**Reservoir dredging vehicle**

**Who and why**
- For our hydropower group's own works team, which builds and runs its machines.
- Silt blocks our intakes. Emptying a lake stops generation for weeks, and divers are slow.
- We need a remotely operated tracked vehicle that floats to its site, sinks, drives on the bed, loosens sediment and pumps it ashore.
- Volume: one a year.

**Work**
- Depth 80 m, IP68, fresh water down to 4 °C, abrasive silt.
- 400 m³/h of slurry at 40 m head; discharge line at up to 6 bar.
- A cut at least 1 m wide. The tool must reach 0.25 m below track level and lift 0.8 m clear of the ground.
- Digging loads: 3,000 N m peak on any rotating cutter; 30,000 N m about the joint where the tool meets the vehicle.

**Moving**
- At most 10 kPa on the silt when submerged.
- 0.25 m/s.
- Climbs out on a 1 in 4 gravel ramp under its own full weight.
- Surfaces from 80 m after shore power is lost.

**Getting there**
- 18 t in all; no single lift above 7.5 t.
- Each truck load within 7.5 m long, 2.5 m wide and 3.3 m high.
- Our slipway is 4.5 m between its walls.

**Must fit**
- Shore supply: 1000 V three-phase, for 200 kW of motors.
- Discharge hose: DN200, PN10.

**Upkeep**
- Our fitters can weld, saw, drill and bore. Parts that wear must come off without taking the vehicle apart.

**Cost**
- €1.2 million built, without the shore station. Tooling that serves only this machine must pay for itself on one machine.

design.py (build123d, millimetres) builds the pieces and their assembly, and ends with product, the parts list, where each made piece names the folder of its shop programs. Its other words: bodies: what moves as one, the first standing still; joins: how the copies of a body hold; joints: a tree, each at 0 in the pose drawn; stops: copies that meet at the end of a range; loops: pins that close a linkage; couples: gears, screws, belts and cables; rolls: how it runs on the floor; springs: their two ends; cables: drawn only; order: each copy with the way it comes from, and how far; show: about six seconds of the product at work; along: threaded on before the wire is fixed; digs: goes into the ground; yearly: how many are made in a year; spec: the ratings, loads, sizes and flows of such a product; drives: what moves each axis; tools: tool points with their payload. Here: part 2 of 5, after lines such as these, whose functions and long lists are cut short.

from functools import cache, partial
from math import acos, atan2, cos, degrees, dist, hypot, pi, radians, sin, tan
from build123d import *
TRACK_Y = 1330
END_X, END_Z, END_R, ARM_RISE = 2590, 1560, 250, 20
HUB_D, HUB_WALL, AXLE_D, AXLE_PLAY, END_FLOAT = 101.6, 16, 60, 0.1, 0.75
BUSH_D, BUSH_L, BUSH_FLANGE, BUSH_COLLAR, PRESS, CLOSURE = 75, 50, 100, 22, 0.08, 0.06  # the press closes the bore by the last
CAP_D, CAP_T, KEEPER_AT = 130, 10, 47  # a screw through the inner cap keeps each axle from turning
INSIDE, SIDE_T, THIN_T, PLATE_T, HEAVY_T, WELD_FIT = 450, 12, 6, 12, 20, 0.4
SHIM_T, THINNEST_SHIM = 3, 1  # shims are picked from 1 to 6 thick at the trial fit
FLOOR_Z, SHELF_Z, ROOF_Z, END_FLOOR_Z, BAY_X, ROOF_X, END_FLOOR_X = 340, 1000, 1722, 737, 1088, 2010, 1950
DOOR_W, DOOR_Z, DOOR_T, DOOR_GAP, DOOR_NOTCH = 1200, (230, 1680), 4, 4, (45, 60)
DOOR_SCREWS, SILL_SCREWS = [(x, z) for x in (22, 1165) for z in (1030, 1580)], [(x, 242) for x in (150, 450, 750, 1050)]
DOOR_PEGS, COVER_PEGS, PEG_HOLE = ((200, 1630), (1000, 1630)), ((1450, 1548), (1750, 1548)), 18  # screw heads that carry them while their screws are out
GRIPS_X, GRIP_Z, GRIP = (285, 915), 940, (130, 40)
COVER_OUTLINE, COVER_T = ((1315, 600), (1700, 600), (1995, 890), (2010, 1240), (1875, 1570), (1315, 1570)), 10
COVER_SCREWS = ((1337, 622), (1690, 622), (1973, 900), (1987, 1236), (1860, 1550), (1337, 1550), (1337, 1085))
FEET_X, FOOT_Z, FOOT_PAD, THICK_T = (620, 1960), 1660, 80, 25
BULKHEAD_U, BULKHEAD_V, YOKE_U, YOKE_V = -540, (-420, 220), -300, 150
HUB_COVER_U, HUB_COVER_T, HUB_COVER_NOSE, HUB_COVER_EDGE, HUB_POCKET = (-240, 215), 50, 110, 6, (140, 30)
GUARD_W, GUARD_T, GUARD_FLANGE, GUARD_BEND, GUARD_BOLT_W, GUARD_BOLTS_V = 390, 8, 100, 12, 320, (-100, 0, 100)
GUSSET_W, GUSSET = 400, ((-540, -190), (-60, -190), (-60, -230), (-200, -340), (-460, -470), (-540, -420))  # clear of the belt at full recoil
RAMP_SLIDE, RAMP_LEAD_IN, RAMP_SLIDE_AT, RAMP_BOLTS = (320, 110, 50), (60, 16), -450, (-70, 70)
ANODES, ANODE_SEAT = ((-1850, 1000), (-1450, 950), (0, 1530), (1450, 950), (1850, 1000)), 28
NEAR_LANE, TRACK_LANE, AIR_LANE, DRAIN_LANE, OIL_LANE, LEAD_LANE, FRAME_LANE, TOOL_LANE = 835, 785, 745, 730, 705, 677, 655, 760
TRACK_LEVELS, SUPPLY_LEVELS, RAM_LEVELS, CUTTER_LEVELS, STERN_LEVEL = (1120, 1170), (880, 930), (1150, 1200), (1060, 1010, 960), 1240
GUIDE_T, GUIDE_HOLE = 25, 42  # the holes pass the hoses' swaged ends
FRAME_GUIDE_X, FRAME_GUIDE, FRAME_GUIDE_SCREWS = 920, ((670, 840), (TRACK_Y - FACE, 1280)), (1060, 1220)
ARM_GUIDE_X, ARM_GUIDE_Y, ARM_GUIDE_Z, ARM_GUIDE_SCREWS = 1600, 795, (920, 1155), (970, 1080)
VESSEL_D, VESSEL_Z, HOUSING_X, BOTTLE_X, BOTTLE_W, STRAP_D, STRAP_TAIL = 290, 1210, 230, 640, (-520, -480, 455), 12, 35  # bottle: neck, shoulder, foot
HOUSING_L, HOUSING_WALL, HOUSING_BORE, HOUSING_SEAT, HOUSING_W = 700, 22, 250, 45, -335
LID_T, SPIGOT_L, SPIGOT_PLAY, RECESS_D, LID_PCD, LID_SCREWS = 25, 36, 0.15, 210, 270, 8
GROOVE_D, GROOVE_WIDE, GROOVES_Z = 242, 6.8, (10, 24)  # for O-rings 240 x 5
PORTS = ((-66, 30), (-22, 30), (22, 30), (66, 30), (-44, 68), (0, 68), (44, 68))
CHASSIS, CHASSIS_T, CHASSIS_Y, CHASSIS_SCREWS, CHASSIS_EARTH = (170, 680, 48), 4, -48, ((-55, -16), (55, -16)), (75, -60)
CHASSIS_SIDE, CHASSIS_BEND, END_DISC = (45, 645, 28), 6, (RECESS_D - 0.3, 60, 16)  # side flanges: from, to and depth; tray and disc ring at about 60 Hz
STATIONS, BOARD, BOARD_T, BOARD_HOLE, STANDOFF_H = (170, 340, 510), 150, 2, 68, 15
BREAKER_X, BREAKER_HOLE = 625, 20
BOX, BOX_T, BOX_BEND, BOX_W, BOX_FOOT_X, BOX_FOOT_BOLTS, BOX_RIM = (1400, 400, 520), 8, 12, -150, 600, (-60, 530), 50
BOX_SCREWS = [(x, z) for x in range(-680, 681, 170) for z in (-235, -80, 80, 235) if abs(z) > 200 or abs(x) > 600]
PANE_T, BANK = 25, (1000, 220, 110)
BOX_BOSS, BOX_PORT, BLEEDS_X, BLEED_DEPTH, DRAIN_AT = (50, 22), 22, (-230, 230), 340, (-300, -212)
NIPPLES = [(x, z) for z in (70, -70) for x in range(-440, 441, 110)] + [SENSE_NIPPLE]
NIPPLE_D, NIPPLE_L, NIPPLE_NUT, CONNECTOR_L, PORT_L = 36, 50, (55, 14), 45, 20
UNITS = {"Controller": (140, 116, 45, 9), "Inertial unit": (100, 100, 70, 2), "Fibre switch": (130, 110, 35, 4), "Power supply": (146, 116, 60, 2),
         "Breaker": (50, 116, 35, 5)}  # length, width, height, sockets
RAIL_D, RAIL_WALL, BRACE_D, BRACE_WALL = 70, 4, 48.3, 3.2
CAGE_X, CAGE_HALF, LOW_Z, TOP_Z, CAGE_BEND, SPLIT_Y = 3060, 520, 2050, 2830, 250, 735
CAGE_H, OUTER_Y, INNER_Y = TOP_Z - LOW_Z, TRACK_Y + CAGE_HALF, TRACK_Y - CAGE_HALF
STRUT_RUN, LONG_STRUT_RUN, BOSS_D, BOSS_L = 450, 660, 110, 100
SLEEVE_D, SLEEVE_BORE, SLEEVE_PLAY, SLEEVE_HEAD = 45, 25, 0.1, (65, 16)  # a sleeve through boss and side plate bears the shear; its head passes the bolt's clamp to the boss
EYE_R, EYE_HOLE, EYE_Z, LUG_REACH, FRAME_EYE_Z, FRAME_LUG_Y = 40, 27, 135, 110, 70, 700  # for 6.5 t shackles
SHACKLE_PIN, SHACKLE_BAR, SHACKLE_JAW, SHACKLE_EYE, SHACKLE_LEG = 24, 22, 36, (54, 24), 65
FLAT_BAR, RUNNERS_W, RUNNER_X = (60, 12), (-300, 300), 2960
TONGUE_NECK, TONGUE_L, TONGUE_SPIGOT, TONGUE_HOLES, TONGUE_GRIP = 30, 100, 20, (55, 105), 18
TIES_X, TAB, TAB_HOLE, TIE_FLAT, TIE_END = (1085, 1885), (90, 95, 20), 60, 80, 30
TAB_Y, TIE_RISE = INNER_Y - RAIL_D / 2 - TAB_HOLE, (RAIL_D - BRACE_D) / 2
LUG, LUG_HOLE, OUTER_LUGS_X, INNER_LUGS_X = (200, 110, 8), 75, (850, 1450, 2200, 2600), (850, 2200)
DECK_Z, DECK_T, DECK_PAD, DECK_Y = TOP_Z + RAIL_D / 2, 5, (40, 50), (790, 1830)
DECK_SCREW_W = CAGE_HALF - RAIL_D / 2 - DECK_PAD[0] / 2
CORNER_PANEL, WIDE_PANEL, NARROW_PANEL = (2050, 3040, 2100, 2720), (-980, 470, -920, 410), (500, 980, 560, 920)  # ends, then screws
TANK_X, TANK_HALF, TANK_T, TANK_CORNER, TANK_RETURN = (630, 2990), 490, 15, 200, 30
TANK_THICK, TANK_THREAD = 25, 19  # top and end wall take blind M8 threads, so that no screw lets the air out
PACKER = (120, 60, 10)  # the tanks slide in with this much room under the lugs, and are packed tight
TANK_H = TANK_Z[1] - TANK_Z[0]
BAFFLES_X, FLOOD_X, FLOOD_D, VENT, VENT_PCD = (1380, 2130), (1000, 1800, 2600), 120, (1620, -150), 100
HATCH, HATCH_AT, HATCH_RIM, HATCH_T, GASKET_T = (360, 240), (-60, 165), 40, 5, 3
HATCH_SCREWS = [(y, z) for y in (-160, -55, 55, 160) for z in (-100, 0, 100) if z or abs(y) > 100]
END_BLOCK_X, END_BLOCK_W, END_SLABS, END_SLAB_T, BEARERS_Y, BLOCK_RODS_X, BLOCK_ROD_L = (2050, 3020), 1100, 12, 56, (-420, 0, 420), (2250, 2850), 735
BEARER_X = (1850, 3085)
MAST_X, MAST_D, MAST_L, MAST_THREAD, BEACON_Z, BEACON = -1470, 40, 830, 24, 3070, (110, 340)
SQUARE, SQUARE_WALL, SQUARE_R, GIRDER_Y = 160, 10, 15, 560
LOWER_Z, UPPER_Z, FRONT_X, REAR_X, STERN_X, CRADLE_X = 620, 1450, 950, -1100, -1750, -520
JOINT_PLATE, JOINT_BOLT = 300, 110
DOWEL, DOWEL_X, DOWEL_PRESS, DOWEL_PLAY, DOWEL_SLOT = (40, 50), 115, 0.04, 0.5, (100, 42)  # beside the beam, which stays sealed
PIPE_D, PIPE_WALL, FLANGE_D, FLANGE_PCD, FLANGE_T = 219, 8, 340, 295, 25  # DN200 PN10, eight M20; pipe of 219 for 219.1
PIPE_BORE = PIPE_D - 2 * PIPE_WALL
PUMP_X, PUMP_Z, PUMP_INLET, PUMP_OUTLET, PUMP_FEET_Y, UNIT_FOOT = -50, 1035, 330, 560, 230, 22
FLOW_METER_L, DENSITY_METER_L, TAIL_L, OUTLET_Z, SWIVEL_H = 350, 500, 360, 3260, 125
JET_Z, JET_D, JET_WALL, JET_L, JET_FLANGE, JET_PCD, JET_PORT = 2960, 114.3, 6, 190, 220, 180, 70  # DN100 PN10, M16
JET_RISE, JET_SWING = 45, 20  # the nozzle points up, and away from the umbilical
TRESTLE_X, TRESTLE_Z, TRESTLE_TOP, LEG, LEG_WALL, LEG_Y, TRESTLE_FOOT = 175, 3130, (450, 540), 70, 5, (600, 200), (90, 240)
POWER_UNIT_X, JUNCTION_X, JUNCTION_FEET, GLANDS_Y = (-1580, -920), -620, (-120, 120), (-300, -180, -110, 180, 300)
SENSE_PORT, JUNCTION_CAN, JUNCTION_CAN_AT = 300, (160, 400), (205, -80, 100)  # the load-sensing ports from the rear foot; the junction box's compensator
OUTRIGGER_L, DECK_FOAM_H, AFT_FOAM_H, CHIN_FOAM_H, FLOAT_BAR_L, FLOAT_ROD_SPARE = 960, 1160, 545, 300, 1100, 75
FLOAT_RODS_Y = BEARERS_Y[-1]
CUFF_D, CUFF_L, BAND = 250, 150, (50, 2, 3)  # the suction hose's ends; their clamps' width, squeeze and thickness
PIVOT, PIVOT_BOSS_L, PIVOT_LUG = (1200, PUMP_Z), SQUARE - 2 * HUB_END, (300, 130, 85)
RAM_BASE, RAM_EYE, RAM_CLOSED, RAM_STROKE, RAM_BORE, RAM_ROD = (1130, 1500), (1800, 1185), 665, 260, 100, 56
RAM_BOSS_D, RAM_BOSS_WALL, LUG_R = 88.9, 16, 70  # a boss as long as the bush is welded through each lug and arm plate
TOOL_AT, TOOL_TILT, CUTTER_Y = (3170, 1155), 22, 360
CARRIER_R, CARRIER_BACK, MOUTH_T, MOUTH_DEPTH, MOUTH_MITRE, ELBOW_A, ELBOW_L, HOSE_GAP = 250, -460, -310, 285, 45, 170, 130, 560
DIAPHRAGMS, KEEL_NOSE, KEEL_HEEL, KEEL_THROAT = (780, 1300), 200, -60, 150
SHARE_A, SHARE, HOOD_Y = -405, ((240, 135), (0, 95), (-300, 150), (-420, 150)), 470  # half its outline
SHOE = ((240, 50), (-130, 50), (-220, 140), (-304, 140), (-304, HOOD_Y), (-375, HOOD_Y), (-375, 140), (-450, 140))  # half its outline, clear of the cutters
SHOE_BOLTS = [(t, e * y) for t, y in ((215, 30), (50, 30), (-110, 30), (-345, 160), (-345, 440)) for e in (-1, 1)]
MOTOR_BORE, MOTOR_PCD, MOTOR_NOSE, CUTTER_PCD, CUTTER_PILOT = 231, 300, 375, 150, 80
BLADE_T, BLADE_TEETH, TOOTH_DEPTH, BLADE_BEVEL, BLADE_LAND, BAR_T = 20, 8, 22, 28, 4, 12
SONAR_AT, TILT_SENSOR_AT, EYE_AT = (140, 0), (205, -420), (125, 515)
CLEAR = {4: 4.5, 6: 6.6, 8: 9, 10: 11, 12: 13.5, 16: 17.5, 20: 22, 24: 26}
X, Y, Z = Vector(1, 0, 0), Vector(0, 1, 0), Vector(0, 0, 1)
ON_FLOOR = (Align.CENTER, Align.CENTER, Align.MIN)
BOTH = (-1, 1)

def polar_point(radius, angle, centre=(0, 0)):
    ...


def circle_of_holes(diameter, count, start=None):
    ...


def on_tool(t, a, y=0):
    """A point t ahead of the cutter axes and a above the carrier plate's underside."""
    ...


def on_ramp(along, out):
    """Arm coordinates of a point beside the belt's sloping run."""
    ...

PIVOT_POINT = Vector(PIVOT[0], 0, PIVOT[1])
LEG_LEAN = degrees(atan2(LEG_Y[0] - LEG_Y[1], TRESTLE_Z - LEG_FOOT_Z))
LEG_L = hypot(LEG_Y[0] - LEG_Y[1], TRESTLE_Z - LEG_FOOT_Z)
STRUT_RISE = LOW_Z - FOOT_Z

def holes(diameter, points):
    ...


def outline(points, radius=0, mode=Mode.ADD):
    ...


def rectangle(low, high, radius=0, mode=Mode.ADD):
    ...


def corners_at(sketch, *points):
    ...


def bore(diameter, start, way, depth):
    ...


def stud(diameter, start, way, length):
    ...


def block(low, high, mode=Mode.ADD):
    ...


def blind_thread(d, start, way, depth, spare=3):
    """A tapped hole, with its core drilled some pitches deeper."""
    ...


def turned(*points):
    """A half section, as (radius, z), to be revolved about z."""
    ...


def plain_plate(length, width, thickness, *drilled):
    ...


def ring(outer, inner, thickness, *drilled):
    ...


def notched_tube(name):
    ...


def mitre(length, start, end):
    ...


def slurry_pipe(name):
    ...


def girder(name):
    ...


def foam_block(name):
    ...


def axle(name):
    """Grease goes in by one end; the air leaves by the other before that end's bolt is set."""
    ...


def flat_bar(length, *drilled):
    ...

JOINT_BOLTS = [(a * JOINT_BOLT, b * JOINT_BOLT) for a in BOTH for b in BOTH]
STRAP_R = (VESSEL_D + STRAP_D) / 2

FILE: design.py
def make_drive_stiffener():
    with BuildPart() as plate:
        with BuildSketch():
            outline([(BULKHEAD_U, 0), (40, 0), (40, 50), (BULKHEAD_U, 200)])
        extrude(amount=PLATE_T)
    return plate.part


GUARD_L = HUB_COVER_U[1] - BULKHEAD_U


def make_drive_guard():
    with BuildPart() as guard:
        with BuildSketch(Plane.XZ) as side:
            outline([(0, 0), (GUARD_L, 0), (GUARD_L, GUARD_T), (GUARD_T, GUARD_T), (GUARD_T, GUARD_FLANGE), (0, GUARD_FLANGE)])
            fillet(corners_at(side, (0, 0)), GUARD_BEND + GUARD_T)
            fillet(corners_at(side, (GUARD_T, GUARD_T)), GUARD_BEND)
        extrude(amount=YOKE_V, both=True)
        fillet(guard.edges().filter_by(Axis.Z).group_by(Axis.X)[-1], HUB_COVER_NOSE)
        for v in GUARD_BOLTS_V:
            bore(CLEAR[12], (0, v, GUARD_W - GUARD_BOLT_W), X, GUARD_T)
    return guard.part


def make_ramp_gusset():
    with BuildPart() as plate:
        with BuildSketch():
            outline(GUSSET)
            holes(CLEAR[12], [on_ramp(RAMP_SLIDE_AT + x, END_R - RAMP_SLIDE[1] + 30) for x in RAMP_BOLTS])
        extrude(amount=PLATE_T)
    return plate.part


def make_foot_pad():
    return plain_plate(FOOT_PAD, FOOT_PAD, THICK_T, (24, (0, 0)))


def make_joint_pad():
    return plain_plate(JOINT_PLATE, JOINT_PLATE, THICK_T, (24, *JOINT_BOLTS), (DOWEL[0] - DOWEL_PRESS, (DOWEL_X, 0)))


def make_door():
    with BuildPart() as door:
        with BuildSketch():
            rectangle((DOOR_GAP, DOOR_Z[0]), (DOOR_W, DOOR_Z[1]), 10)
            rectangle((DOOR_W - DOOR_NOTCH[0], DOOR_Z[1] - DOOR_NOTCH[1]), (2 * DOOR_W, 2 * DOOR_Z[1]), 10, Mode.SUBTRACT)
            holes(BOSS_D + 20, [(FEET_X[0], FOOT_Z)])
            with Locations(*[(x, GRIP_Z) for x in GRIPS_X]):
                SlotOverall(*GRIP, mode=Mode.SUBTRACT)
            with Locations(*[(x, z - 20) for x, z in SILL_SCREWS]):
                SlotCenterToCenter(40, CLEAR[10] + 1, rotation=90, mode=Mode.SUBTRACT)
            holes(CLEAR[12], DOOR_SCREWS)
            holes(PEG_HOLE - 1, DOOR_PEGS)
        extrude(amount=DOOR_T)
    return door.part


def make_end_cover():
    with BuildPart() as cover:
        with BuildSketch():
            outline(COVER_OUTLINE, 15)
            holes(CLEAR[10], COVER_SCREWS)
            holes(PEG_HOLE, COVER_PEGS)
        extrude(amount=COVER_T)
    return cover.part


def make_anode():
    with BuildPart() as anode:
        revolve(turned((7, 0), (90, 0), (80, 45), (22, 45), (22, ANODE_SEAT), (7, ANODE_SEAT)), Axis.Z)
    return anode.part


FRAME_GUIDE_HOLES = [(TRACK_LANE, z) for z in TRACK_LEVELS] + [(OIL_LANE, z) for z in SUPPLY_LEVELS + CUTTER_LEVELS + RAM_LEVELS] + [(AIR_LANE, STERN_LEVEL)]
ARM_GUIDE = ((GIRDER_Y + THICK_T / 2, ARM_GUIDE_Z[0]), (ARM_GUIDE_Y, ARM_GUIDE_Z[1]))
ARM_GUIDE_HOLES = [(OIL_LANE, z) for z in CUTTER_LEVELS] + [(TOOL_LANE, TRACK_LEVELS[0])]


def guide_blank(corners, ways):
    with BuildPart() as blank:
        with BuildSketch():
            rectangle(*corners, 10)
            holes(GUIDE_HOLE, ways)
        extrude(amount=GUIDE_T)
    return blank.part


def make_frame_hose_guide():
    with BuildPart() as guide:
        add(guide_blank(FRAME_GUIDE, FRAME_GUIDE_HOLES))
        for z in FRAME_GUIDE_SCREWS:
            blind_thread(10, (FRAME_GUIDE[1][0], z, GUIDE_T / 2), -X, 32)
    return guide.part


def make_arm_hose_guide():
    with BuildPart() as guide:
        add(guide_blank(ARM_GUIDE, ARM_GUIDE_HOLES))
        for z in ARM_GUIDE_SCREWS:
            blind_thread(10, (ARM_GUIDE[0][0], z, GUIDE_T / 2), X, 32)
    return guide.part


# ================================================================ side bays

def make_saddle():
    with BuildPart() as saddle:
        with BuildSketch():
            rectangle((-120, SHELF_Z + THIN_T - VESSEL_Z), (120, -105))
            Circle(VESSEL_D / 2, mode=Mode.SUBTRACT)
        extrude(amount=PLATE_T)
    return saddle.part


STRAP_LEG = VESSEL_Z - SHELF_Z + STRAP_TAIL


def make_u_bolt():
    with BuildPart() as strap:
        with BuildLine():
            Line((STRAP_R, -STRAP_LEG), (STRAP_R, 0))
            CenterArc((0, 0), STRAP_R, 0, 180)
            Line((-STRAP_R, 0), (-STRAP_R, -STRAP_LEG))
        with BuildSketch(Plane((STRAP_R, -STRAP_LEG, 0), z_dir=Y)):
            Circle(STRAP_D / 2)
        sweep()
    return strap.part


LID_HOLES, JACKING_HOLES = circle_of_holes(LID_PCD, LID_SCREWS), circle_of_holes(LID_PCD, 4, 0)  # four M8 screws push a lid off against its O-rings


def make_pressure_housing():
    half, inner, seat = HOUSING_L / 2, VESSEL_D / 2 - HOUSING_WALL, HOUSING_BORE / 2
    end = [(inner, half - HOUSING_SEAT), (seat, half - HOUSING_SEAT), (seat, half - 4), (seat + 1.5, half), (VESSEL_D / 2, half)]
    with BuildPart() as housing:
        revolve(turned(*end, *[(r, -z) for r, z in reversed(end)]), Axis.Z)
        for e in BOTH:
            for x, y in LID_HOLES:
                blind_thread(8, (x, y, e * half), -Z * e, 20)
    return housing.part


def housing_lid():
    spigot = (HOUSING_BORE - SPIGOT_PLAY) / 2
    grooves = [p for z in GROOVES_Z for p in ((spigot, z - GROOVE_WIDE / 2), (GROOVE_D / 2, z - GROOVE_WIDE / 2), (GROOVE_D / 2, z + GROOVE_WIDE / 2), (spigot, z + GROOVE_WIDE / 2))]
    revolve(turned((0, -LID_T), (VESSEL_D / 2 - 1, -LID_T), (VESSEL_D / 2, 1 - LID_T), (VESSEL_D / 2, 0), (spigot, 0), *grooves, (spigot, SPIGOT_L - 1), (spigot - 1, SPIGOT_L),
                   (RECESS_D / 2, SPIGOT_L), (RECESS_D / 2, 0), (0, 0)), Axis.Z)
    for x, y in LID_HOLES:
        bore(CLEAR[8], (x, y, 0), -Z, LID_T)
    for x, y in JACKING_HOLES:
        bore(8, (x, y, 0), -Z, LID_T)


def make_plain_lid():
    """Its plug is taken out first, to let the air in."""
    with BuildPart() as lid:
        housing_lid()
        bore(20, (0, 0, 0), -Z, LID_T)
    return lid.part


def make_connector_lid():
    with BuildPart() as lid:
        housing_lid()
        for x, y in PORTS:
            bore(20, (x, y, 0), -Z, LID_T)
        for x, y in CHASSIS_SCREWS:
            blind_thread(6, (x, y, 0), -Z, 12)
    return lid.part


def make_lid_o_ring():
    with BuildPart() as seal:
        Torus(122.5, 2.5)
    return seal.part


BOARD_HOLES, BREAKER_HOLES = [[(a * x, b * BOARD_HOLE) for a in BOTH for b in BOTH] for x in (BOARD_HOLE, BREAKER_HOLE)]
CHASSIS_THREADS = [(x + a, b) for x in STATIONS for a, b in BOARD_HOLES] + [(BREAKER_X + a, b) for a, b in BREAKER_HOLES] + [CHASSIS_EARTH]


def make_chassis():
    """A tray, screwed to the connector lid at one end and borne by its end disc in the plain lid at the other."""
    (width, length, flange), (start, end, depth) = CHASSIS, CHASSIS_SIDE
    with BuildPart() as chassis:
        with BuildSketch(Plane.XZ):
            rectangle((0, 0), (length, 2 * flange), CHASSIS_BEND + CHASSIS_T)
            rectangle((CHASSIS_T, CHASSIS_T), (length - CHASSIS_T, 2 * flange), CHASSIS_BEND, Mode.SUBTRACT)
            rectangle((0, flange), (length, 2 * flange), mode=Mode.SUBTRACT)
        extrude(amount=width / 2 - CHASSIS_BEND - CHASSIS_T, both=True)
        with BuildSketch(Plane.YZ.offset(start)):
            rectangle((-width / 2, -2 * depth), (width / 2, CHASSIS_T), CHASSIS_BEND + CHASSIS_T)
            rectangle((CHASSIS_T - width / 2, -2 * depth), (width / 2 - CHASSIS_T, 0), CHASSIS_BEND, Mode.SUBTRACT)
            rectangle((-width, -2 * depth), (width, CHASSIS_T - depth), mode=Mode.SUBTRACT)
        extrude(amount=end - start)
        for y, z in CHASSIS_SCREWS:
            bore(CLEAR[6], (0, y, z - CHASSIS_Y), X, length)
        with Locations(*[(x, y, CHASSIS_T) for x, y in CHASSIS_THREADS]):
            Hole(2)
    return chassis.part


def make_end_disc():
    outer, inner, thickness = END_DISC
    with BuildPart() as disc:
        revolve(turned((inner / 2, 0), (outer / 2, 0), (outer / 2, thickness - 4), (outer / 2 - 4, thickness), (inner / 2, thickness)), Axis.Z)
        for x, y in CHASSIS_SCREWS:
            bore(6, (x, y, 0), Z, thickness)
    return disc.part


def make_valve_driver_board():
    return plain_plate(BOARD, BOARD, BOARD_T, (4.3, *BOARD_HOLES))


def make_standoff():
    with BuildPart() as post:
        with BuildSketch():
            RegularPolygon(3.5, 6, major_radius=False)
        extrude(amount=STANDOFF_H)
        stud(4, (0, 0, 0), -Z, 6)
        bore(4, Z * STANDOFF_H, -Z, 9)
    return post.part


def sockets(name):
    """In rows of five at most, the first toward the lid."""
    length, _, height, count = UNITS[name]
    row = min(count, 5)
    return [((length / 2 - 15) * (-1 if k < row else 1), 22 * (k % row - (row - 1) / 2), height) for k in range(count)]


def module_case(name, screws=BOARD_HOLES):
    """An electronic unit on its mounting flange, with its plug sockets on top."""
    length, width, height, _ = UNITS[name]
    with BuildPart() as case:
        add(plain_plate(2 * max(screws)[0] + BOARD - 2 * BOARD_HOLE, BOARD, BOARD_T, (CLEAR[4], *screws)))
        with BuildSketch(Plane.XY.offset(BOARD_T)):
            RectangleRounded(length, width, 5)
        extrude(amount=height)
        for socket in sockets(name):
            stud(16, socket, Z, 12)
    return case.part


def make_controller():
    return module_case("Controller")


def make_inertial_unit():
    return module_case("Inertial unit")


def make_fibre_switch():
    return module_case("Fibre switch")


def make_power_supply():
    return module_case("Power supply")


def make_breaker():
    return module_case("Breaker", BREAKER_HOLES)


@cache
def port_fitting(diameter, length):
    with BuildPart() as fitting:
        with BuildSketch():
            RegularPolygon(15, 6, major_radius=False)
        extrude(amount=10)
        stud(diameter, Z * 10, Z, length - 10)
        stud(20, (0, 0, 0), -Z, PORT_L)
    return fitting.part


def make_subsea_connector():
    return port_fitting(26, CONNECTOR_L)


def make_mains_connector():
    return port_fitting(29, CONNECTOR_L)


def make_fibre_connector():
    return port_fitting(19, CONNECTOR_L)


def make_depth_sensor():
    return port_fitting(22, 60)


def make_screw_plug():
    return port_fitting(24, 12)


def make_relief_valve():
    return port_fitting(27, 34)


def make_filling_coupling():
    return port_fitting(23, 50)


def make_air_bottle():
    neck, shoulder, foot = BOTTLE_W
    with BuildPart() as bottle:
        for wall, mode in ((0, Mode.ADD), (9, Mode.SUBTRACT)):
            with BuildSketch(Plane.XZ) as half:
                rectangle((0, shoulder + wall), (VESSEL_D / 2 - wall, foot - wall))
                fillet(half.vertices().group_by(Axis.X)[-1], 100 - wall)
            revolve(axis=Axis.Z, mode=mode)
        stud(50, Z * neck, Z, shoulder - neck + 5)
    return bottle.part


def make_compensator():
    with BuildPart() as can:
        revolve(turned((0, -380), (20, -380), (20, -330), (VESSEL_D / 2 - 10, -330), (VESSEL_D / 2, -320), (VESSEL_D / 2, 360), (VESSEL_D / 2 - 10, 370), (15, 370), (15, 410), (0, 410)), Axis.Z)
        stud(22, (0, 90, -330), -Z, 25)
    return can.part


def make_valve_box_shell():
    length, depth, height = BOX
    with BuildPart() as shell:
        with BuildSketch(Plane.YZ) as side:
            rectangle((-height / 2, 0), (height / 2, depth))
            fillet(side.vertices().group_by(Axis.Y)[0], BOX_BEND + BOX_T)
            rectangle((BOX_T - height / 2, BOX_T), (height / 2 - BOX_T, depth + 50), BOX_BEND, Mode.SUBTRACT)
        extrude(amount=length / 2, both=True)
        for diameter, points in ((NIPPLE_D + 1, NIPPLES), (BOX_PORT, [DRAIN_AT])):
            with Locations(*[(x, y, BOX_T) for x, y in points]):
                Hole(diameter / 2)
        for x in BLEEDS_X:
            bore(BOX_PORT, (x, height / 2, BLEED_DEPTH), -Y, BOX_T)
    return shell.part


def make_port_boss():
    """The box is filled and drained by the low one; the two on top take the bleed plug and the relief valve."""
    return ring(BOX_BOSS[0], 20, BOX_BOSS[1])


def make_valve_box_end():
    with BuildPart() as plate:
        with BuildSketch() as face:
            rectangle((BOX_T - BOX[2] / 2, BOX_T), (BOX[2] / 2 - BOX_T, BOX[1]))
            fillet(face.vertices().group_by(Axis.Y)[0], BOX_BEND)
        extrude(amount=BOX_T)
    return plate.part


@cache
def framed_plate(size, rim, thickness, diameter, points, corner=10):
    with BuildPart() as plate:
        with BuildSketch():
            RectangleRounded(*size, corner)
            if rim:
                RectangleRounded(size[0] - 2 * rim, size[1] - 2 * rim, 20, mode=Mode.SUBTRACT)
            if points:
                holes(diameter, points)
        extrude(amount=thickness)
    return plate.part


def rim_blank():
    return framed_plate((BOX[0], BOX[2]), BOX_RIM, HEAVY_T, 0, ())


def make_valve_box_rim():
    """Its threads are blind, so that no screw lets the oil out."""
    with BuildPart() as rim:
        add(rim_blank())
        for x, y in BOX_SCREWS:
            blind_thread(8, (x, y, HEAVY_T), -Z, 12)
    return rim.part


def make_valve_box_gasket():
    return framed_plate((BOX[0], BOX[2]), BOX_RIM, GASKET_T, CLEAR[8], tuple(BOX_SCREWS))


def make_valve_box_window():
    """It bears the 0.3 bar by which the oil stands over the water."""
    return framed_plate((BOX[0], BOX[2]), 0, PANE_T, CLEAR[10], tuple(BOX_SCREWS))


def make_window_frame():
    return framed_plate((BOX[0], BOX[2]), BOX_RIM, PLATE_T, CLEAR[8], tuple(BOX_SCREWS))


def make_bank_gasket():
    """Each nipple's nut squeezes it round that nipple."""
    return plain_plate(*BANK[:2], GASKET_T, (NIPPLE_D + 1, *NIPPLES))


def make_bulkhead_nut():
    return plain_nut(NIPPLE_D, *NIPPLE_NUT)


def make_valve_box_foot():
    span = BOX_FOOT_BOLTS[1] - BOX_FOOT_BOLTS[0]
    return flat_bar(span + 50, (CLEAR[12], (-span / 2, 0), (span / 2, 0)))


def make_valve_bank():
    """Three proportional sections for track, cutter and cylinder, four air valves and the recovery valve, on one manifold."""
    with BuildPart() as bank:
        Box(*BANK, align=ON_FLOOR)
        for x, y in NIPPLES:
            stud(NIPPLE_D, (x, y, 0), -Z, NIPPLE_L)
            stud(55, (x, y, BANK[2]), Z, 110)
    return bank.part


def make_roof_float():
    return foam_block("Roof float")


def make_bay_float():
    return foam_block("Bay float")


def make_wall_float():
    return foam_block("Wall float")


def make_corner_float():
    return foam_block("Corner float")


def make_fore_float():
    return foam_block("Fore float")


def make_aft_float():
    return foam_block("Aft float")


def make_centre_float():
    return foam_block("Centre float")


def make_chin_float():
    """Hangs under the bow rack, where it offsets the arm's weight."""
    return foam_block("Chin float")


def make_float_bar():
    return flat_bar(FLOAT_BAR_L, (CLEAR[16], *[(e * FLOAT_RODS_Y, 0) for e in BOTH]))


def make_stern_float():
    return foam_block("Stern float")


def make_bow_float():
    return foam_block("Bow float")


# ================================================================ float cages

def make_outer_rail():
    with BuildPart() as rail:
        with BuildLine():
            FilletPolyline((0, 0), (CAGE_X, 0), (CAGE_X, OUTER_Y - SPLIT_Y), radius=CAGE_BEND)
        with BuildSketch(Plane.YZ):
            Circle(RAIL_D / 2)
            Circle(RAIL_D / 2 - RAIL_WALL, mode=Mode.SUBTRACT)
        sweep()
    return rail.part


def make_inner_rail():
    return notched_tube("Inner rail")


def make_post():
    return notched_tube("Post")


def make_cross_tube():
    return notched_tube("Cross tube")


def make_diagonal():
    return notched_tube("Diagonal")


def make_deck_diagonal():
    return notched_tube("Deck diagonal")


def make_strut():
    return notched_tube("Strut")


def make_long_strut():
    return notched_tube("Long strut")


def make_foot_boss():
    """Bored in one go with the side plate and its pad, with the welded cage set on the frame."""
    with BuildPart() as boss:
        Cylinder(BOSS_D / 2, BOSS_L, align=ON_FLOOR)
        chamfer(boss.edges().group_by(Axis.Z)[-1], 8)
        bore(SLEEVE_D, (0, 0, 0), Z, BOSS_L)
    return boss.part


def make_foot_shim():
    return ring(BOSS_D, SLEEVE_D + 1, SHIM_T)


SLEEVE_L = BOSS_L + THINNEST_SHIM + SIDE_T - 0.5  # it ends short of the foot pad with any shim


def make_shear_sleeve():
    """Its bolt is tightened to 600 N m."""
    radius, (head, high) = (SLEEVE_D - SLEEVE_PLAY) / 2, SLEEVE_HEAD
    with BuildPart() as sleeve:
        revolve(turned((0, -SLEEVE_L), (radius - 1, -SLEEVE_L), (radius, 1 - SLEEVE_L), (radius, 0), (head / 2, 0), (head / 2, high), (0, high)), Axis.Z)
        bore(SLEEVE_BORE, Z * high, -Z, SLEEVE_L + high)
    return sleeve.part


def make_lifting_lug():
    """Sits on its boss in the fork of two struts, with its eye across them."""
    slope = degrees(atan2(STRUT_RISE, STRUT_RUN))
    root, shoulder = (polar_point(r, slope, polar_point(BRACE_D / 2, slope + 90)) for r in (BOSS_D / 4, LUG_REACH))
    right = [root, shoulder, polar_point(EYE_R, 40, (0, EYE_Z))]
    with BuildPart() as lug:
        with BuildSketch():
            outline([*right, *[(-x, z) for x, z in reversed(right)]])
            with Locations((0, EYE_Z)):
                Circle(EYE_R)
            holes(BOSS_D + WELD_FIT, [(0, 0)])
            holes(EYE_HOLE, [(0, EYE_Z)])
        extrude(amount=THICK_T)
    return lug.part


SHACKLE_HALF = (SHACKLE_JAW + SHACKLE_EYE[1]) / 2


def make_shackle():
    eye, width = SHACKLE_EYE
    with BuildPart() as bow:
        with BuildLine(Plane.XZ):
            Line((SHACKLE_HALF, 0), (SHACKLE_HALF, SHACKLE_LEG))
            CenterArc((0, SHACKLE_LEG), SHACKLE_HALF, 0, 180)
            Line((-SHACKLE_HALF, SHACKLE_LEG), (-SHACKLE_HALF, 0))
        with BuildSketch(Plane((SHACKLE_HALF, 0, 0))):
            Circle(SHACKLE_BAR / 2)
        sweep()
        for e in BOTH:
            stud(eye, X * e * SHACKLE_JAW / 2, X * e, width)
        # The screw pin, with its collar and its drilled head for the mousing wire
        collar = SHACKLE_JAW / 2 + width
        stud(SHACKLE_PIN, -X * collar, X, 2 * collar)
        stud(36, X * collar, X, 6)
        block((collar + 6, -6, -14), (collar + 30, 6, 14))
        bore(10, (collar + 19, -6, 0), Y, 12)
    return bow.part


def make_runner():
    return flat_bar(2 * RUNNER_X)


def make_tank_lug():
    with BuildPart() as lug:
        with BuildSketch():
            RectangleRounded(*LUG[:2], 15)
            with Locations((0, LUG_HOLE + 10 - LUG[1] / 2)):
                SlotOverall(24, CLEAR[8], mode=Mode.SUBTRACT)  # the tank grows more than the cage
        extrude(amount=LUG[2])
    return lug.part


def make_tank_packer():
    return plain_plate(*PACKER, (CLEAR[10], (0, 0)))


def make_deck_pad():
    with BuildPart() as pad:
        Box(DECK_PAD[0], DECK_PAD[0], DECK_PAD[1], align=ON_FLOOR)
        blind_thread(10, Z * DECK_PAD[1], -Z, 20)
    return pad.part


def make_tab():
    return plain_plate(*TAB, (16, (0, TAB_HOLE - TAB[1] / 2)))


TONGUE_JOINT = sum(TONGUE_HOLES)


def make_rail_tongue():
    """Two of these lap to a joint that is flush with the rail."""
    radius, spigot, tip = RAIL_D / 2, RAIL_D / 2 - RAIL_WALL - 0.2, TONGUE_NECK + TONGUE_L - 1
    with BuildPart() as tongue:
        revolve(turned((0, -TONGUE_SPIGOT), (spigot - 1, -TONGUE_SPIGOT), (spigot, 1 - TONGUE_SPIGOT), (spigot, 0), (radius, 0), (radius, tip), (0, tip)), Axis.Z)
        block((0, -RAIL_D, TONGUE_NECK), (RAIL_D, RAIL_D, 2 * tip), Mode.SUBTRACT)
        bore(12, Z * TONGUE_HOLES[0], -X, RAIL_D)
        bore(CLEAR[12], Z * TONGUE_HOLES[1], -X, RAIL_D)
        bore(20, (-TONGUE_GRIP, 0, TONGUE_HOLES[1]), -X, RAIL_D)
    return tongue.part


END_TIE_L = 2 * (SPLIT_Y - TONGUE_JOINT)


def make_end_tie():
    return ring(RAIL_D, RAIL_D - 2 * RAIL_WALL, END_TIE_L)


TIE_HALF = TAB_Y + TIE_END


def make_cross_tie():
    """A tube with both ends pressed flat and welded shut."""
    wide, taper = pi * (BRACE_D - BRACE_WALL) / 2 + BRACE_WALL, 1.2 * BRACE_D
    with BuildPart() as tie:
        with BuildSketch():
            Circle(BRACE_D / 2)
            Circle(BRACE_D / 2 - BRACE_WALL, mode=Mode.SUBTRACT)
        extrude(amount=TIE_HALF - TIE_FLAT - taper, both=True)
        for e in BOTH:
            for wall, mode in ((0, Mode.ADD), (BRACE_WALL, Mode.SUBTRACT)):
                with BuildSketch(Plane.XY.offset(e * (TIE_HALF - TIE_FLAT - taper))):
                    Circle(BRACE_D / 2 - wall)
                with BuildSketch(Plane.XY.offset(e * (TIE_HALF - TIE_FLAT))):
                    Ellipse(max(BRACE_WALL - wall, 0.1), wide / 2 - wall)
                loft(mode=mode)
            with BuildSketch(Plane.XY.offset(e * (TIE_HALF - TIE_FLAT))):
                SlotOverall(wide, 2 * BRACE_WALL, rotation=90)
            extrude(amount=e * TIE_FLAT)
            bore(CLEAR[16], (-10, 0, e * TAB_Y), X, 20)
    return tie.part


def make_bearer():
    return plain_plate(BEARER_X[1] - BEARER_X[0], FLAT_BAR[0], THICK_T, (16, *[(x - sum(BEARER_X) / 2, 0) for x in BLOCK_RODS_X]))


def make_clamp_bar():
    return flat_bar(END_BLOCK_X[1] - END_BLOCK_X[0] - 40, (CLEAR[16], *[(x - sum(END_BLOCK_X) / 2, 0) for x in BLOCK_RODS_X]))


def make_side_slab():
    return foam_block("Side slab")


def make_trim_float():
    return foam_block("Trim float")


def make_end_slab():
    return foam_block("End slab")


def make_tank_outer_wall():
    length, reach = TANK_X[1] - TANK_X[0], TANK_CORNER + TANK_RETURN
    with BuildPart() as wall:
        with BuildSketch(Plane.XZ) as plan:
            rectangle((0, 0), (length, reach))
            fillet(corners_at(plan, (0, 0)), TANK_CORNER)
            rectangle((TANK_T, TANK_T), (2 * length, length), TANK_CORNER - TANK_T, Mode.SUBTRACT)
        extrude(amount=TANK_H / 2, both=True)
    return wall.part


def make_tank_inner_wall():
    return plain_plate(TANK_X[1] - TANK_X[0] - TANK_THICK, TANK_H, TANK_T)


def make_tank_back_wall():
    return plain_plate(2 * (TANK_HALF - TANK_T), TANK_H, TANK_T)


END_WALL_W, TANK_SPARE = TANK_HALF - TANK_CORNER - TANK_RETURN, 1.6
HATCH_THREADS = [(HATCH_AT[0] + y, HATCH_AT[1] + z) for y, z in HATCH_SCREWS]


def tapped_face(points, hand):
    """Starts and ways of the threads in a thick tank wall; the mirrored wall has them in its other face."""
    return [((x, y, TANK_THICK * (hand > 0)), (0, 0, -hand)) for x, y in points]

def tapped_wall(blank, points, hand):
    with BuildPart() as wall:
        add(blank)
        for start, way in tapped_face(points, hand):
            blind_thread(8, start, way, TANK_THREAD, TANK_SPARE)
    return wall.part


def end_wall_blank():
    with BuildPart() as wall:
        with BuildSketch():
            rectangle((-TANK_HALF, 0), (END_WALL_W, TANK_H))
            with Locations(HATCH_AT):
                RectangleRounded(HATCH[0] - 2 * HATCH_RIM, HATCH[1] - 2 * HATCH_RIM, 20, mode=Mode.SUBTRACT)
        extrude(amount=TANK_THICK)
    return wall.part


def make_tank_end_wall():
    return tapped_wall(end_wall_blank(), HATCH_THREADS, 1)


def make_mirrored_tank_end_wall():
    return tapped_wall(end_wall_blank(), HATCH_THREADS, -1)


def make_tank_baffle():
    """Stiffens top and walls; its notches let the last air and water by."""
    half = (TANK_H - TANK_T - TANK_THICK) / 2
    return plain_plate(2 * (TANK_HALF - TANK_T), 2 * half, TANK_T, (250, (-220, 0), (220, 0)), (80, (0, half), (0, -half)))


def tank_plan(sketch):
    high = (TANK_X[1] - TANK_T, TANK_HALF - TANK_T)
    rectangle((TANK_X[0] + TANK_T, TANK_T - TANK_HALF), high)
    fillet(corners_at(sketch, high), TANK_CORNER - TANK_T)
    rectangle((TANK_X[1] - TANK_THICK, -TANK_HALF), (TANK_X[1], END_WALL_W), mode=Mode.SUBTRACT)


TANK_BOLTS = [(x, e * (CAGE_HALF - LUG_HOLE)) for e, places in ((1, OUTER_LUGS_X), (-1, INNER_LUGS_X)) for x in places]
VENT_BOLTS = circle_of_holes(VENT_PCD, 4)
TOP_THREADS = TANK_BOLTS + [(VENT[0] + x, VENT[1] + y) for x, y in VENT_BOLTS]


def tank_top_blank():
    with BuildPart() as top:
        with BuildSketch() as plan:
            tank_plan(plan)
            holes(50, [VENT])
        extrude(amount=TANK_THICK)
    return top.part


def make_tank_top():
    return tapped_wall(tank_top_blank(), TOP_THREADS, 1)


def make_mirrored_tank_top():
    return tapped_wall(tank_top_blank(), TOP_THREADS, -1)


def make_tank_bottom():
    """Open to the water through its flood ports, so that the walls never bear the depth."""
    with BuildPart() as bottom:
        with BuildSketch() as plan:
            tank_plan(plan)
            holes(FLOOD_D, [(x, 0) for x in FLOOD_X])
        extrude(amount=TANK_T)
    return bottom.part


def make_hatch():
    return framed_plate(HATCH, 0, HATCH_T, CLEAR[8], tuple(HATCH_SCREWS), 30)


def make_hatch_gasket():
    return framed_plate(HATCH, HATCH_RIM, GASKET_T, CLEAR[8], tuple(HATCH_SCREWS), 30)


def vent_flange(thickness):
    return ring(130, 50, thickness, (CLEAR[8], *VENT_BOLTS))


def make_vent_gasket():
    return vent_flange(GASKET_T)


BLOW_PORT, PILOT_PORT = (70, 0, 100), (0, 0, 140)


def make_tank_valve():
    """Air at the side port blows the tank through a non-return valve; air at the top port opens the vent, which a spring shuts."""
    with BuildPart() as valve:
        add(vent_flange(10))
        revolve(turned((25, 10), (33, 10), (33, 45), (38, 50), (38, 115), (30, 125), (0, 125), (0, 50), (25, 50)), Axis.Z)
        stud(28, BLOW_PORT, -X, 40)
        stud(18, PILOT_PORT, -Z, 20)
    return valve.part


@cache
def deck_panel(sizes):
    start, end, *screws = sizes
    with BuildPart() as panel:
        with BuildSketch() as plan:
            rectangle((start, DECK_Y[0]), (end, DECK_Y[1]))
            if end > CAGE_X - CAGE_BEND:
                fillet(corners_at(plan, (end, DECK_Y[1])), CAGE_BEND - (CAGE_X - end))
            fillet(corners_at(plan, (start, DECK_Y[0]), (start, DECK_Y[1]), (end, DECK_Y[0]), (end, DECK_Y[1])), 15)
            holes(CLEAR[12], [(x, TRACK_Y + e * DECK_SCREW_W) for x in screws for e in BOTH])
        extrude(amount=DECK_T)
    return panel.part


def make_corner_panel():
    return deck_panel(CORNER_PANEL)


def make_wide_panel():
    return deck_panel(WIDE_PANEL)


def make_narrow_panel():
    return deck_panel(NARROW_PANEL)


def make_mast():
    """Both threads are set with thread lock."""
    with BuildPart() as mast:
        end = [(0, MAST_L / 2 + MAST_THREAD), (6.5, MAST_L / 2 + MAST_THREAD), (8, MAST_L / 2 + MAST_THREAD - 1.5), (8, MAST_L / 2 + 4), (6.5, MAST_L / 2 + 4), (6.5, MAST_L / 2), (MAST_D / 2, MAST_L / 2)]
        revolve(turned(*end, *[(r, -z) for r, z in reversed(end)]), Axis.Z)
    return mast.part


BEACON_OFF, BEACON_COLLARS, BEACON_EAR = 80, (55, 275), (-42, 14)


def make_acoustic_beacon():
    diameter, length = BEACON
    with BuildPart() as beacon:
        with Locations((BEACON_OFF, 0, 0)):
            add(Solid.revolve(turned((0, 0), (diameter / 2, 0), (diameter / 2, length - 10), (diameter / 2 - 10, length), (30, length), (30, length + 110), (18, length + 135), (0, length + 135)), 360, Axis.Z))
        x, y = BEACON_EAR
        for z in BEACON_COLLARS:
            block((x - 12, -y, z - 17), (BEACON_OFF, y, z + 17))
            stud(MAST_D + 20, Z * (z - 17), Z, 34)
            block((x - 12, -1.5, z - 17), (0, 1.5, z + 17), Mode.SUBTRACT)
            bore(CLEAR[8], (x, 0, z), Y, y)
            bore(8, (x, 0, z), -Y, y)
        bore(MAST_D, (0, 0, 0), Z, length)
    return beacon.part


def make_antenna():
    with BuildPart() as antenna:
        revolve(turned((8, 0), (36, 0), (36, 345), (26, 370), (0, 370), (0, 30), (8, 30)), Axis.Z)
    return antenna.part


CAMERA_ARM = ((0, 0, 0), (0, 0, 190), (-135, 0, 275), (-145, 0, 320))


def make_camera():
    """A camera on a ball-jointed arm."""
    with BuildPart() as camera:
        stud(10, (0, 0, 0), -Z, 20)
        stud(36, (0, 0, 0), Z, 25)
        for a, b in zip(CAMERA_ARM, CAMERA_ARM[1:]):
            stud(24, a, Vector(b) - Vector(a), dist(a, b))
        with Locations(*CAMERA_ARM[1:3]):
            Sphere(30, rotation=(90, 0, 0))
        stud(60, Vector(CAMERA_ARM[-1]) + (-45, 0, 25), X, 110)
    return camera.part


# ================================================================ centre frame and slurry line

def make_cross_beam():
    return girder("Cross beam")


def make_lower_girder():
    return girder("Lower girder")


def make_upper_girder():
    return girder("Upper girder")


def make_upright():
    return girder("Upright")


def make_pump_cradle():
    return girder("Pump cradle")


def leg_section():
    RectangleRounded(LEG, LEG, 2 * LEG_WALL)
    RectangleRounded(LEG - 2 * LEG_WALL, LEG - 2 * LEG_WALL, LEG_WALL, mode=Mode.SUBTRACT)


def make_outrigger():
    with BuildPart() as beam:
        with BuildSketch():
            leg_section()
        extrude(amount=OUTRIGGER_L)
    return beam.part


def make_joint_flange():
    return plain_plate(JOINT_PLATE, JOINT_PLATE, HEAVY_T, (CLEAR[24], *JOINT_BOLTS), (DOWEL[0] + DOWEL_PLAY, (DOWEL_X, 0)))


def slotted_plate(thickness):
    with BuildPart() as plate:
        with BuildSketch():
            Rectangle(JOINT_PLATE, JOINT_PLATE)
            holes(CLEAR[24], JOINT_BOLTS)
            with Locations((DOWEL_X + DOWEL_SLOT[0] / 4, 0)):
                SlotOverall(*DOWEL_SLOT, mode=Mode.SUBTRACT)
        extrude(amount=thickness)
    return plate.part


def make_slotted_flange():
    """The bow dowel places a side module; the stern dowel, in this slot, only levels it."""
    return slotted_plate(HEAVY_T)


def make_joint_shim():
    return slotted_plate(SHIM_T)


def make_frame_lug():
    half = SQUARE / 2 - SQUARE_R
    right = [(half, 0), (half, 15), polar_point(EYE_R, 25, (0, FRAME_EYE_Z))]
    with BuildPart() as lug:
        with BuildSketch():
            outline([*right, *[(-x, z) for x, z in reversed(right)]])
            with Locations((0, FRAME_EYE_Z)):
                Circle(EYE_R)
            holes(EYE_HOLE, [(0, FRAME_EYE_Z)])
        extrude(amount=THICK_T)
    return lug.part


def make_dowel():
    with BuildPart() as pin:
        Cylinder(DOWEL[0] / 2, DOWEL[1], align=ON_FLOOR)
        chamfer(pin.edges().filter_by(GeomType.CIRCLE), 4)
    return pin.part


def make_pivot_lug():
    reach, half, nose = PIVOT_LUG
    with BuildPart() as lug:
        with BuildSketch():
            Circle(nose)
            outline([(-reach, -half), (-reach / 2, -half), (0, -nose), (0, nose), (-reach / 2, half), (-reach, half)])
            holes(AXLE_D, [(0, 0)])
            holes(10, [(KEEPER_AT, 0)])
        extrude(amount=HEAVY_T)
    return lug.part


def make_cylinder_lug():
    back, drop = FRONT_X + SQUARE / 2 - RAM_BASE[0], UPPER_Z - RAM_BASE[1]
    with BuildPart() as lug:
        with BuildSketch():
            Circle(LUG_R)
            outline([(back, drop - 60), polar_point(LUG_R, -65), polar_point(LUG_R, 115), (back, drop + 60)])
            holes(RAM_BOSS_D + WELD_FIT, [(0, 0)])
        extrude(amount=THICK_T)
    return lug.part


FLANGE_BOLTS = circle_of_holes(FLANGE_PCD, 8)
JET_BOLTS = circle_of_holes(JET_PCD, 8)
PUMP_FEET = [(x - PUMP_X, e * PUMP_FEET_Y) for x in (CRADLE_X, REAR_X) for e in BOTH]
PUMP_FOOT_Z = LOWER_Z + SQUARE / 2 + THICK_T - PUMP_Z


def make_pipe_flange():
    return ring(FLANGE_D, PIPE_D + WELD_FIT, FLANGE_T, (CLEAR[20], *FLANGE_BOLTS))


def make_flange_gasket():
    return ring(FLANGE_D, PIPE_BORE, GASKET_T, (CLEAR[20], *FLANGE_BOLTS))


def make_jet_flange():
    return ring(JET_FLANGE, JET_D + WELD_FIT, HEAVY_T, (16, *JET_BOLTS))


def make_jet_gasket():
    return ring(JET_FLANGE, JET_D - 2 * JET_WALL, GASKET_T, (CLEAR[16], *JET_BOLTS))


def make_hose_cuff():
    return ring(CUFF_D, PIPE_D, CUFF_L)


def make_hose_clamp():
    """A band with its bolt lugs, as tightened."""
    width, squeeze, thickness = BAND
    inner = CUFF_D / 2 - squeeze
    with BuildPart() as clamp:
        add(ring(2 * (inner + thickness), 2 * inner, width))
        block((-25, inner + 1, 0), (25, inner + 25, width))
    return clamp.part


def make_jet_branch():
    return notched_tube("Jet branch")


def make_hose_tail():
    return slurry_pipe("Hose tail")


def make_riser():
    return slurry_pipe("Riser")


def along_x(*points):
    """A half section, as (x, radius), to be revolved about x."""
    return Face(Wire.make_polygon(points))


def make_pump_casing():
    """A volute with its suction neck ahead and its discharge neck on top."""
    with BuildPart() as casing:
        for wall, mode in ((0, Mode.ADD), (30, Mode.SUBTRACT)):
            with BuildSketch(Plane.YZ):
                with Locations((-35, 0)):
                    Circle(385 - wall)
            cheek = extrude(amount=135 - wall, both=True, mode=Mode.PRIVATE)
            add(cheek.fillet(90 - wall, cheek.edges().filter_by(GeomType.CIRCLE)), mode=mode)
            if not wall:
                stud(250, X * 100, X, PUMP_INLET - 100)
                stud(250, Z * 250, Z, PUMP_OUTLET - 250)
                stud(FLANGE_D, X * PUMP_INLET, -X, 30)
                stud(FLANGE_D, Z * PUMP_OUTLET, -Z, 30)
        bore(PIPE_BORE, (0, 0, 0), X, PUMP_INLET)
        bore(PIPE_BORE, (0, 0, 0), Z, PUMP_OUTLET)
        bore(540, (0, 0, 0), -X, 140)
        for a, b in FLANGE_BOLTS:
            bore(20, (PUMP_INLET, a, b), -X, 30)
            bore(20, (a, b, PUMP_OUTLET), -Z, 30)
    return casing.part


def make_pump_motor_housing():
    """Back plate, oil chamber, motor shell on its feet, and cable entry."""
    with BuildPart() as housing:
        revolve(along_x((-105, 48), (-105, 270), (-135, 270), (-135, 300), (-165, 300), (-175, 225), (-380, 225), (-380, 295), (-430, 295), (-430, 275), (-1290, 275), (-1290, 295), (-1340, 295), (-1370, 215), (-1500, 190),
                        (-1500, 0), (-1400, 0), (-1400, 80), (-1300, 80), (-1300, 245), (-480, 245), (-480, 95), (-390, 95), (-390, 48), (-330, 48), (-330, 180), (-170, 180), (-170, 48)), Axis.X)
        for x, y in PUMP_FEET:
            block((x - 70, y - 55, PUMP_FOOT_Z), (x + 70, y + 55, PUMP_FOOT_Z + UNIT_FOOT))
            block((x - 70, min(0.4 * y, 0.8 * y), PUMP_FOOT_Z), (x + 70, max(0.4 * y, 0.8 * y), -235))
            block((x - 70, min(0.65 * y, 0.8 * y), PUMP_FOOT_Z), (x + 70, max(0.65 * y, 0.8 * y), -197))
            bore(CLEAR[24], (x, y, PUMP_FOOT_Z), Z, UNIT_FOOT)
        stud(70, (-1440, 0, 190), Z, 90)
    return housing.part


def make_pump_stator():
    with BuildPart() as stator:
        revolve(along_x((-520, 165), (-600, 165), (-600, 150), (-1180, 150), (-1180, 165), (-1260, 165), (-1260, 220), (-1180, 220), (-1180, 245), (-600, 245), (-600, 220), (-520, 220)), Axis.X)
    return stator.part


def make_pump_rotor():
    with BuildPart() as rotor:
        revolve(along_x((-90, 0), (-90, 44.95), (-470, 44.95), (-470, 55), (-600, 55), (-600, 148.5), (-1180, 148.5), (-1180, 55), (-1305, 55), (-1305, 44.95), (-1370, 44.95), (-1370, 0)), Axis.X)
    return rotor.part


def make_impeller():
    with BuildPart() as impeller:
        revolve(along_x((-90, 0), (-90, 255), (-65, 255), (-65, 70), (-20, 30), (-20, 0)), Axis.X)
        revolve(along_x((65, 255), (90, 255), (90, 130), (103, 130), (103, PIPE_BORE / 2), (65, PIPE_BORE / 2)), Axis.X)
        with BuildSketch(Plane.YZ):
            for k in range(4):
                SlotArc(Edge.make_three_point_arc(*[polar_point(r, 90 * k + a) for r, a in ((120, 0), (180, 55), (238, 100))]), 26)
        extrude(amount=66, both=True)
    return impeller.part


def make_pump_thrust_bearing():
    return ring(190, 90, 79.9)


def make_pump_roller_bearing():
    return ring(160, 90, 52)


def make_pump_seal():
    return ring(130, 90, 55)


@cache
def meter_spool(length, body, head):
    """A lined spool: its lower flange has clearance holes, its upper one is tapped."""
    with BuildPart() as spool:
        revolve(turned((PIPE_BORE / 2, 0), (FLANGE_D / 2, 0), (FLANGE_D / 2, FLANGE_T), (120, FLANGE_T), (120, 120), (body / 2, 130), (body / 2, length - 90), (120, length - 80),
                       (120, length - 30), (FLANGE_D / 2, length - 30), (FLANGE_D / 2, length), (PIPE_BORE / 2, length)), Axis.Z)
        for x, y in FLANGE_BOLTS:
            bore(CLEAR[20], (x, y, 0), Z, FLANGE_T)
            bore(20, (x, y, length), -Z, 30)
        stud(head, (0, body / 2 - 20, length / 2 + 20), Y, 150)
    return spool.part


def make_flow_meter():
    return meter_spool(FLOW_METER_L, 320, 100)


def make_density_meter():
    return meter_spool(DENSITY_METER_L, 300, 160)


def make_outlet_swivel():
    with BuildPart() as swivel:
        revolve(turned((PIPE_BORE / 2, 0), (FLANGE_D / 2, 0), (FLANGE_D / 2, 30), (120, 30), (116, SWIVEL_H - 25), (130, SWIVEL_H - 20), (130, SWIVEL_H), (PIPE_BORE / 2, SWIVEL_H)), Axis.Z)
        for x, y in FLANGE_BOLTS:
            bore(20, (x, y, 0), Z, 30)
    return swivel.part


def make_jet_valve():
    with BuildPart() as valve:
        revolve(turned((50, 0), (JET_FLANGE / 2, 0), (JET_FLANGE / 2, HEAVY_T), (66, HEAVY_T), (66, 95), (100, 110), (100, 290), (60, 310), (0, 310), (0, 290), (50, 290)), Axis.Z)
        elbow, aim = Z * 340, Vector(-sin(radians(JET_RISE)), *reversed(polar_point(cos(radians(JET_RISE)), JET_SWING)))
        with Locations(elbow):
            Sphere(58)
        with Locations(Plane(elbow, z_dir=aim)):
            Cone(52, 38, 140, align=ON_FLOOR)
        bore(60, elbow, aim, 140)
        bore(70, Z * 280, Z, 80)
        block((-60, 85, 130), (110, 230, 280))
        stud(22, (110, 160, 150), X, 20)
        for x, y in JET_BOLTS:
            bore(CLEAR[16], (x, y, 0), Z, HEAVY_T)
    return valve.part


def make_trestle_top():
    return framed_plate(TRESTLE_TOP, 0, PLATE_T, PIPE_D + WELD_FIT, ((0, 0),), 20)


def make_trestle_leg():
    with BuildPart() as leg:
        with BuildSketch(Plane.XY.offset(-LEG)):
            leg_section()
        extrude(amount=LEG_L + 2 * LEG)
        mitre(LEG_L, LEG_LEAN, LEG_LEAN)
    return leg.part


def make_trestle_foot():
    return plain_plate(*TRESTLE_FOOT, PLATE_T, (CLEAR[16], (0, TRESTLE_FOOT[1] / 2 - 45)))


def unit_feet(places):
    for x in places:
        block((x - 60, -GIRDER_Y - 50, 0), (x + 60, GIRDER_Y + 50, UNIT_FOOT))
        for e in BOTH:
            bore(CLEAR[24], (x, e * GIRDER_Y, 0), Z, UNIT_FOOT)


def make_power_unit():
    """Oil-filled motor, variable pump, filters and compensated reservoir on one skid."""
    rear, front = POWER_UNIT_X
    with BuildPart() as unit:
        unit_feet(POWER_UNIT_X)
        block((rear, -420, 0), (front, 420, UNIT_FOOT))
        with BuildSketch(Plane.XY.offset(UNIT_FOOT)):
            rectangle((rear - 200, -490), (rear + 330, 490), 40)
        extrude(amount=720)
        block((front - 220, -380, UNIT_FOOT), (front + 20, 60, 80))
        stud(400, (front - 100, -470, 250), Y, 640)
        stud(230, (front - 100, 170, 250), Y, 300)
        stud(80, (front - 100, 350, 250), -X, 250)
        stud(50, (front - 100, -300, 440), Z, 60)
        for e in BOTH:
            stud(130, (rear + 60, e * 250, 740), Z, 200)
            for diameter, x in ((50, 150), (50, 250), (26, 50), (26, -120), (22, SENSE_PORT)):  # pressure, return, two case drains and load sensing
                stud(diameter, (rear + x, e * 480, 400), Y * e, 60)
    return unit.part


def make_junction_box():
    """Oil-filled, with the umbilical's strain grip on top and its own compensator in front. Two ribbed feet take the cable's pull into the girders."""
    with BuildPart() as case:
        unit_feet(JUNCTION_FEET)
        with BuildSketch(Plane.XY.offset(UNIT_FOOT)):
            RectangleRounded(260, 760, 25)
        extrude(amount=520)
        for x in JUNCTION_FEET:
            with BuildSketch(Plane.YZ.offset(0.75 * x)):
                outline([(GIRDER_Y - 40, UNIT_FOOT), (380, 200), (-380, 200), (40 - GIRDER_Y, UNIT_FOOT)])
            extrude(amount=HEAVY_T / 2, both=True)
        with Locations((0, 0, 540)):
            Cone(75, 40, 300, align=ON_FLOOR)
        for y in GLANDS_Y:
            stud(56, (0, y, 540), Z, 50)
        stud(16, (125, -300, 130), X, 30)  # earth stud
        stud(JUNCTION_CAN[0], JUNCTION_CAN_AT, Z, JUNCTION_CAN[1])
    return case.part


# ================================================================ arm and cutters

def from_pivot(t, a):
    point = on_tool(t, a) - PIVOT_POINT
    return point.X, point.Z


def make_arm_plate():
    eye = (RAM_EYE[0] - PIVOT[0], RAM_EYE[1] - PIVOT[1])
    with BuildPart() as plate:
        with BuildSketch():
            Circle(95)
            outline([(0, -95), (700, -150), from_pivot(-430, THICK_T), from_pivot(50, THICK_T), from_pivot(50, 70), from_pivot(-300, 230), (eye[0] + 200, 135), polar_point(LUG_R, 70, eye),
                     polar_point(LUG_R, 180, eye), (eye[0] - 70, 80), (0, 95)])
            with Locations(eye):
                Circle(LUG_R)
            holes(HUB_D + WELD_FIT, [(0, 0)])
            holes(RAM_BOSS_D + WELD_FIT, [eye])
            holes(CLEAR[10], [(ARM_GUIDE_X - PIVOT[0], z - PIVOT[1]) for z in ARM_GUIDE_SCREWS])
        extrude(amount=THICK_T)
    return plate.part


def make_arm_diaphragm():
    half = GIRDER_Y - THICK_T / 2
    with BuildPart() as plate:
        with BuildSketch():
            right = [(200, -190), (half, -175), (half, 20), (200, 160)]
            outline([*right, *[(-y, z) for y, z in reversed(right)]])
            holes(PIPE_D + WELD_FIT, [(0, 0)])
        extrude(amount=HEAVY_T)
    return plate.part


MOTOR_BOLTS = circle_of_holes(MOTOR_PCD, 8)
CUTTER_BOLTS = circle_of_holes(CUTTER_PCD, 6)
EYES = [(EYE_AT[0], e * EYE_AT[1]) for e in BOTH]


def make_carrier_plate():
    with BuildPart() as plate:
        with BuildSketch() as face:
            half = CUTTER_Y + CARRIER_R
            rectangle((CARRIER_BACK, -half), (CARRIER_R, half))
            fillet(face.vertices().group_by(Axis.X)[0], 25)
            fillet(face.vertices().group_by(Axis.X)[-1], CARRIER_R - 40)
            holes(MOTOR_BORE, [(0, e * CUTTER_Y) for e in BOTH])
            holes(PIPE_D + WELD_FIT, [(MOUTH_T, 0)])
            holes(16, [(x, y + e * CUTTER_Y) for x, y in MOTOR_BOLTS for e in BOTH] + [SONAR_AT, TILT_SENSOR_AT, *EYES])
            holes(CLEAR[16], SHOE_BOLTS)
        extrude(amount=THICK_T)
    return plate.part


def make_shoe_plate():
    """Carries mouth, keel, hood plates and share, and drops out between the cutters with them."""
    with BuildPart() as plate:
        with BuildSketch():
            outline([*SHOE, *[(t, -y) for t, y in reversed(SHOE)]])
            holes(PIPE_D + WELD_FIT, [(MOUTH_T, 0)])
            holes(16, SHOE_BOLTS)
        extrude(amount=HEAVY_T)
    return plate.part


def make_breaker_keel():
    """Stands between the cutters, carries the share and splits the strip that this lifts."""
    pipe = MOUTH_T + PIPE_D / 2
    with BuildPart() as keel:
        with BuildSketch():
            outline([(pipe, -HEAVY_T), (KEEL_NOSE, -HEAVY_T), (KEEL_NOSE - 30, SHARE_A), (KEEL_HEEL, SHARE_A), (pipe, -KEEL_THROAT)])
        extrude(amount=HEAVY_T)
    return keel.part


def share_outline():
    outline([*SHARE, *[(t, -y) for t, y in reversed(SHARE)]])


def make_share():
    """Undercuts the strip that the cutters leave between them, and leads it into the mouth."""
    with BuildPart() as share:
        with BuildSketch():
            share_outline()
        extrude(amount=PLATE_T)
        for e in BOTH:
            split(bisect_by=Plane((SHARE[0][0], 0, (PLATE_T + e * BLADE_LAND) / 2), z_dir=(tan(radians(BLADE_BEVEL)), 0, e)), keep=Keep.BOTTOM)
    return share.part


def make_hood_plate():
    """Closes the cut behind a cutter, so that the mouth draws through the cage."""
    with BuildPart() as plate:
        with BuildSketch() as face:
            rectangle((PIPE_D / 2, SHARE_A), (HOOD_Y, -HEAVY_T))
            fillet(corners_at(face, (HOOD_Y, SHARE_A)), 120)
        extrude(amount=PLATE_T)
    return plate.part


def make_pivot_boss():
    """Both bosses are bored in line in the welded arm; their thrust washers are picked to suit the forks."""
    with BuildPart() as boss:
        Cylinder(HUB_D / 2, PIVOT_BOSS_L)
        Hole(BUSH_D / 2)
    return boss.part


def make_pivot_pin():
    return axle("Pivot pin")


def make_suction_pipe():
    return slurry_pipe("Suction pipe")


def make_suction_bend():
    return slurry_pipe("Suction bend")


def make_suction_neck():
    return slurry_pipe("Suction neck")


def make_suction_mouth():
    return slurry_pipe("Suction mouth")
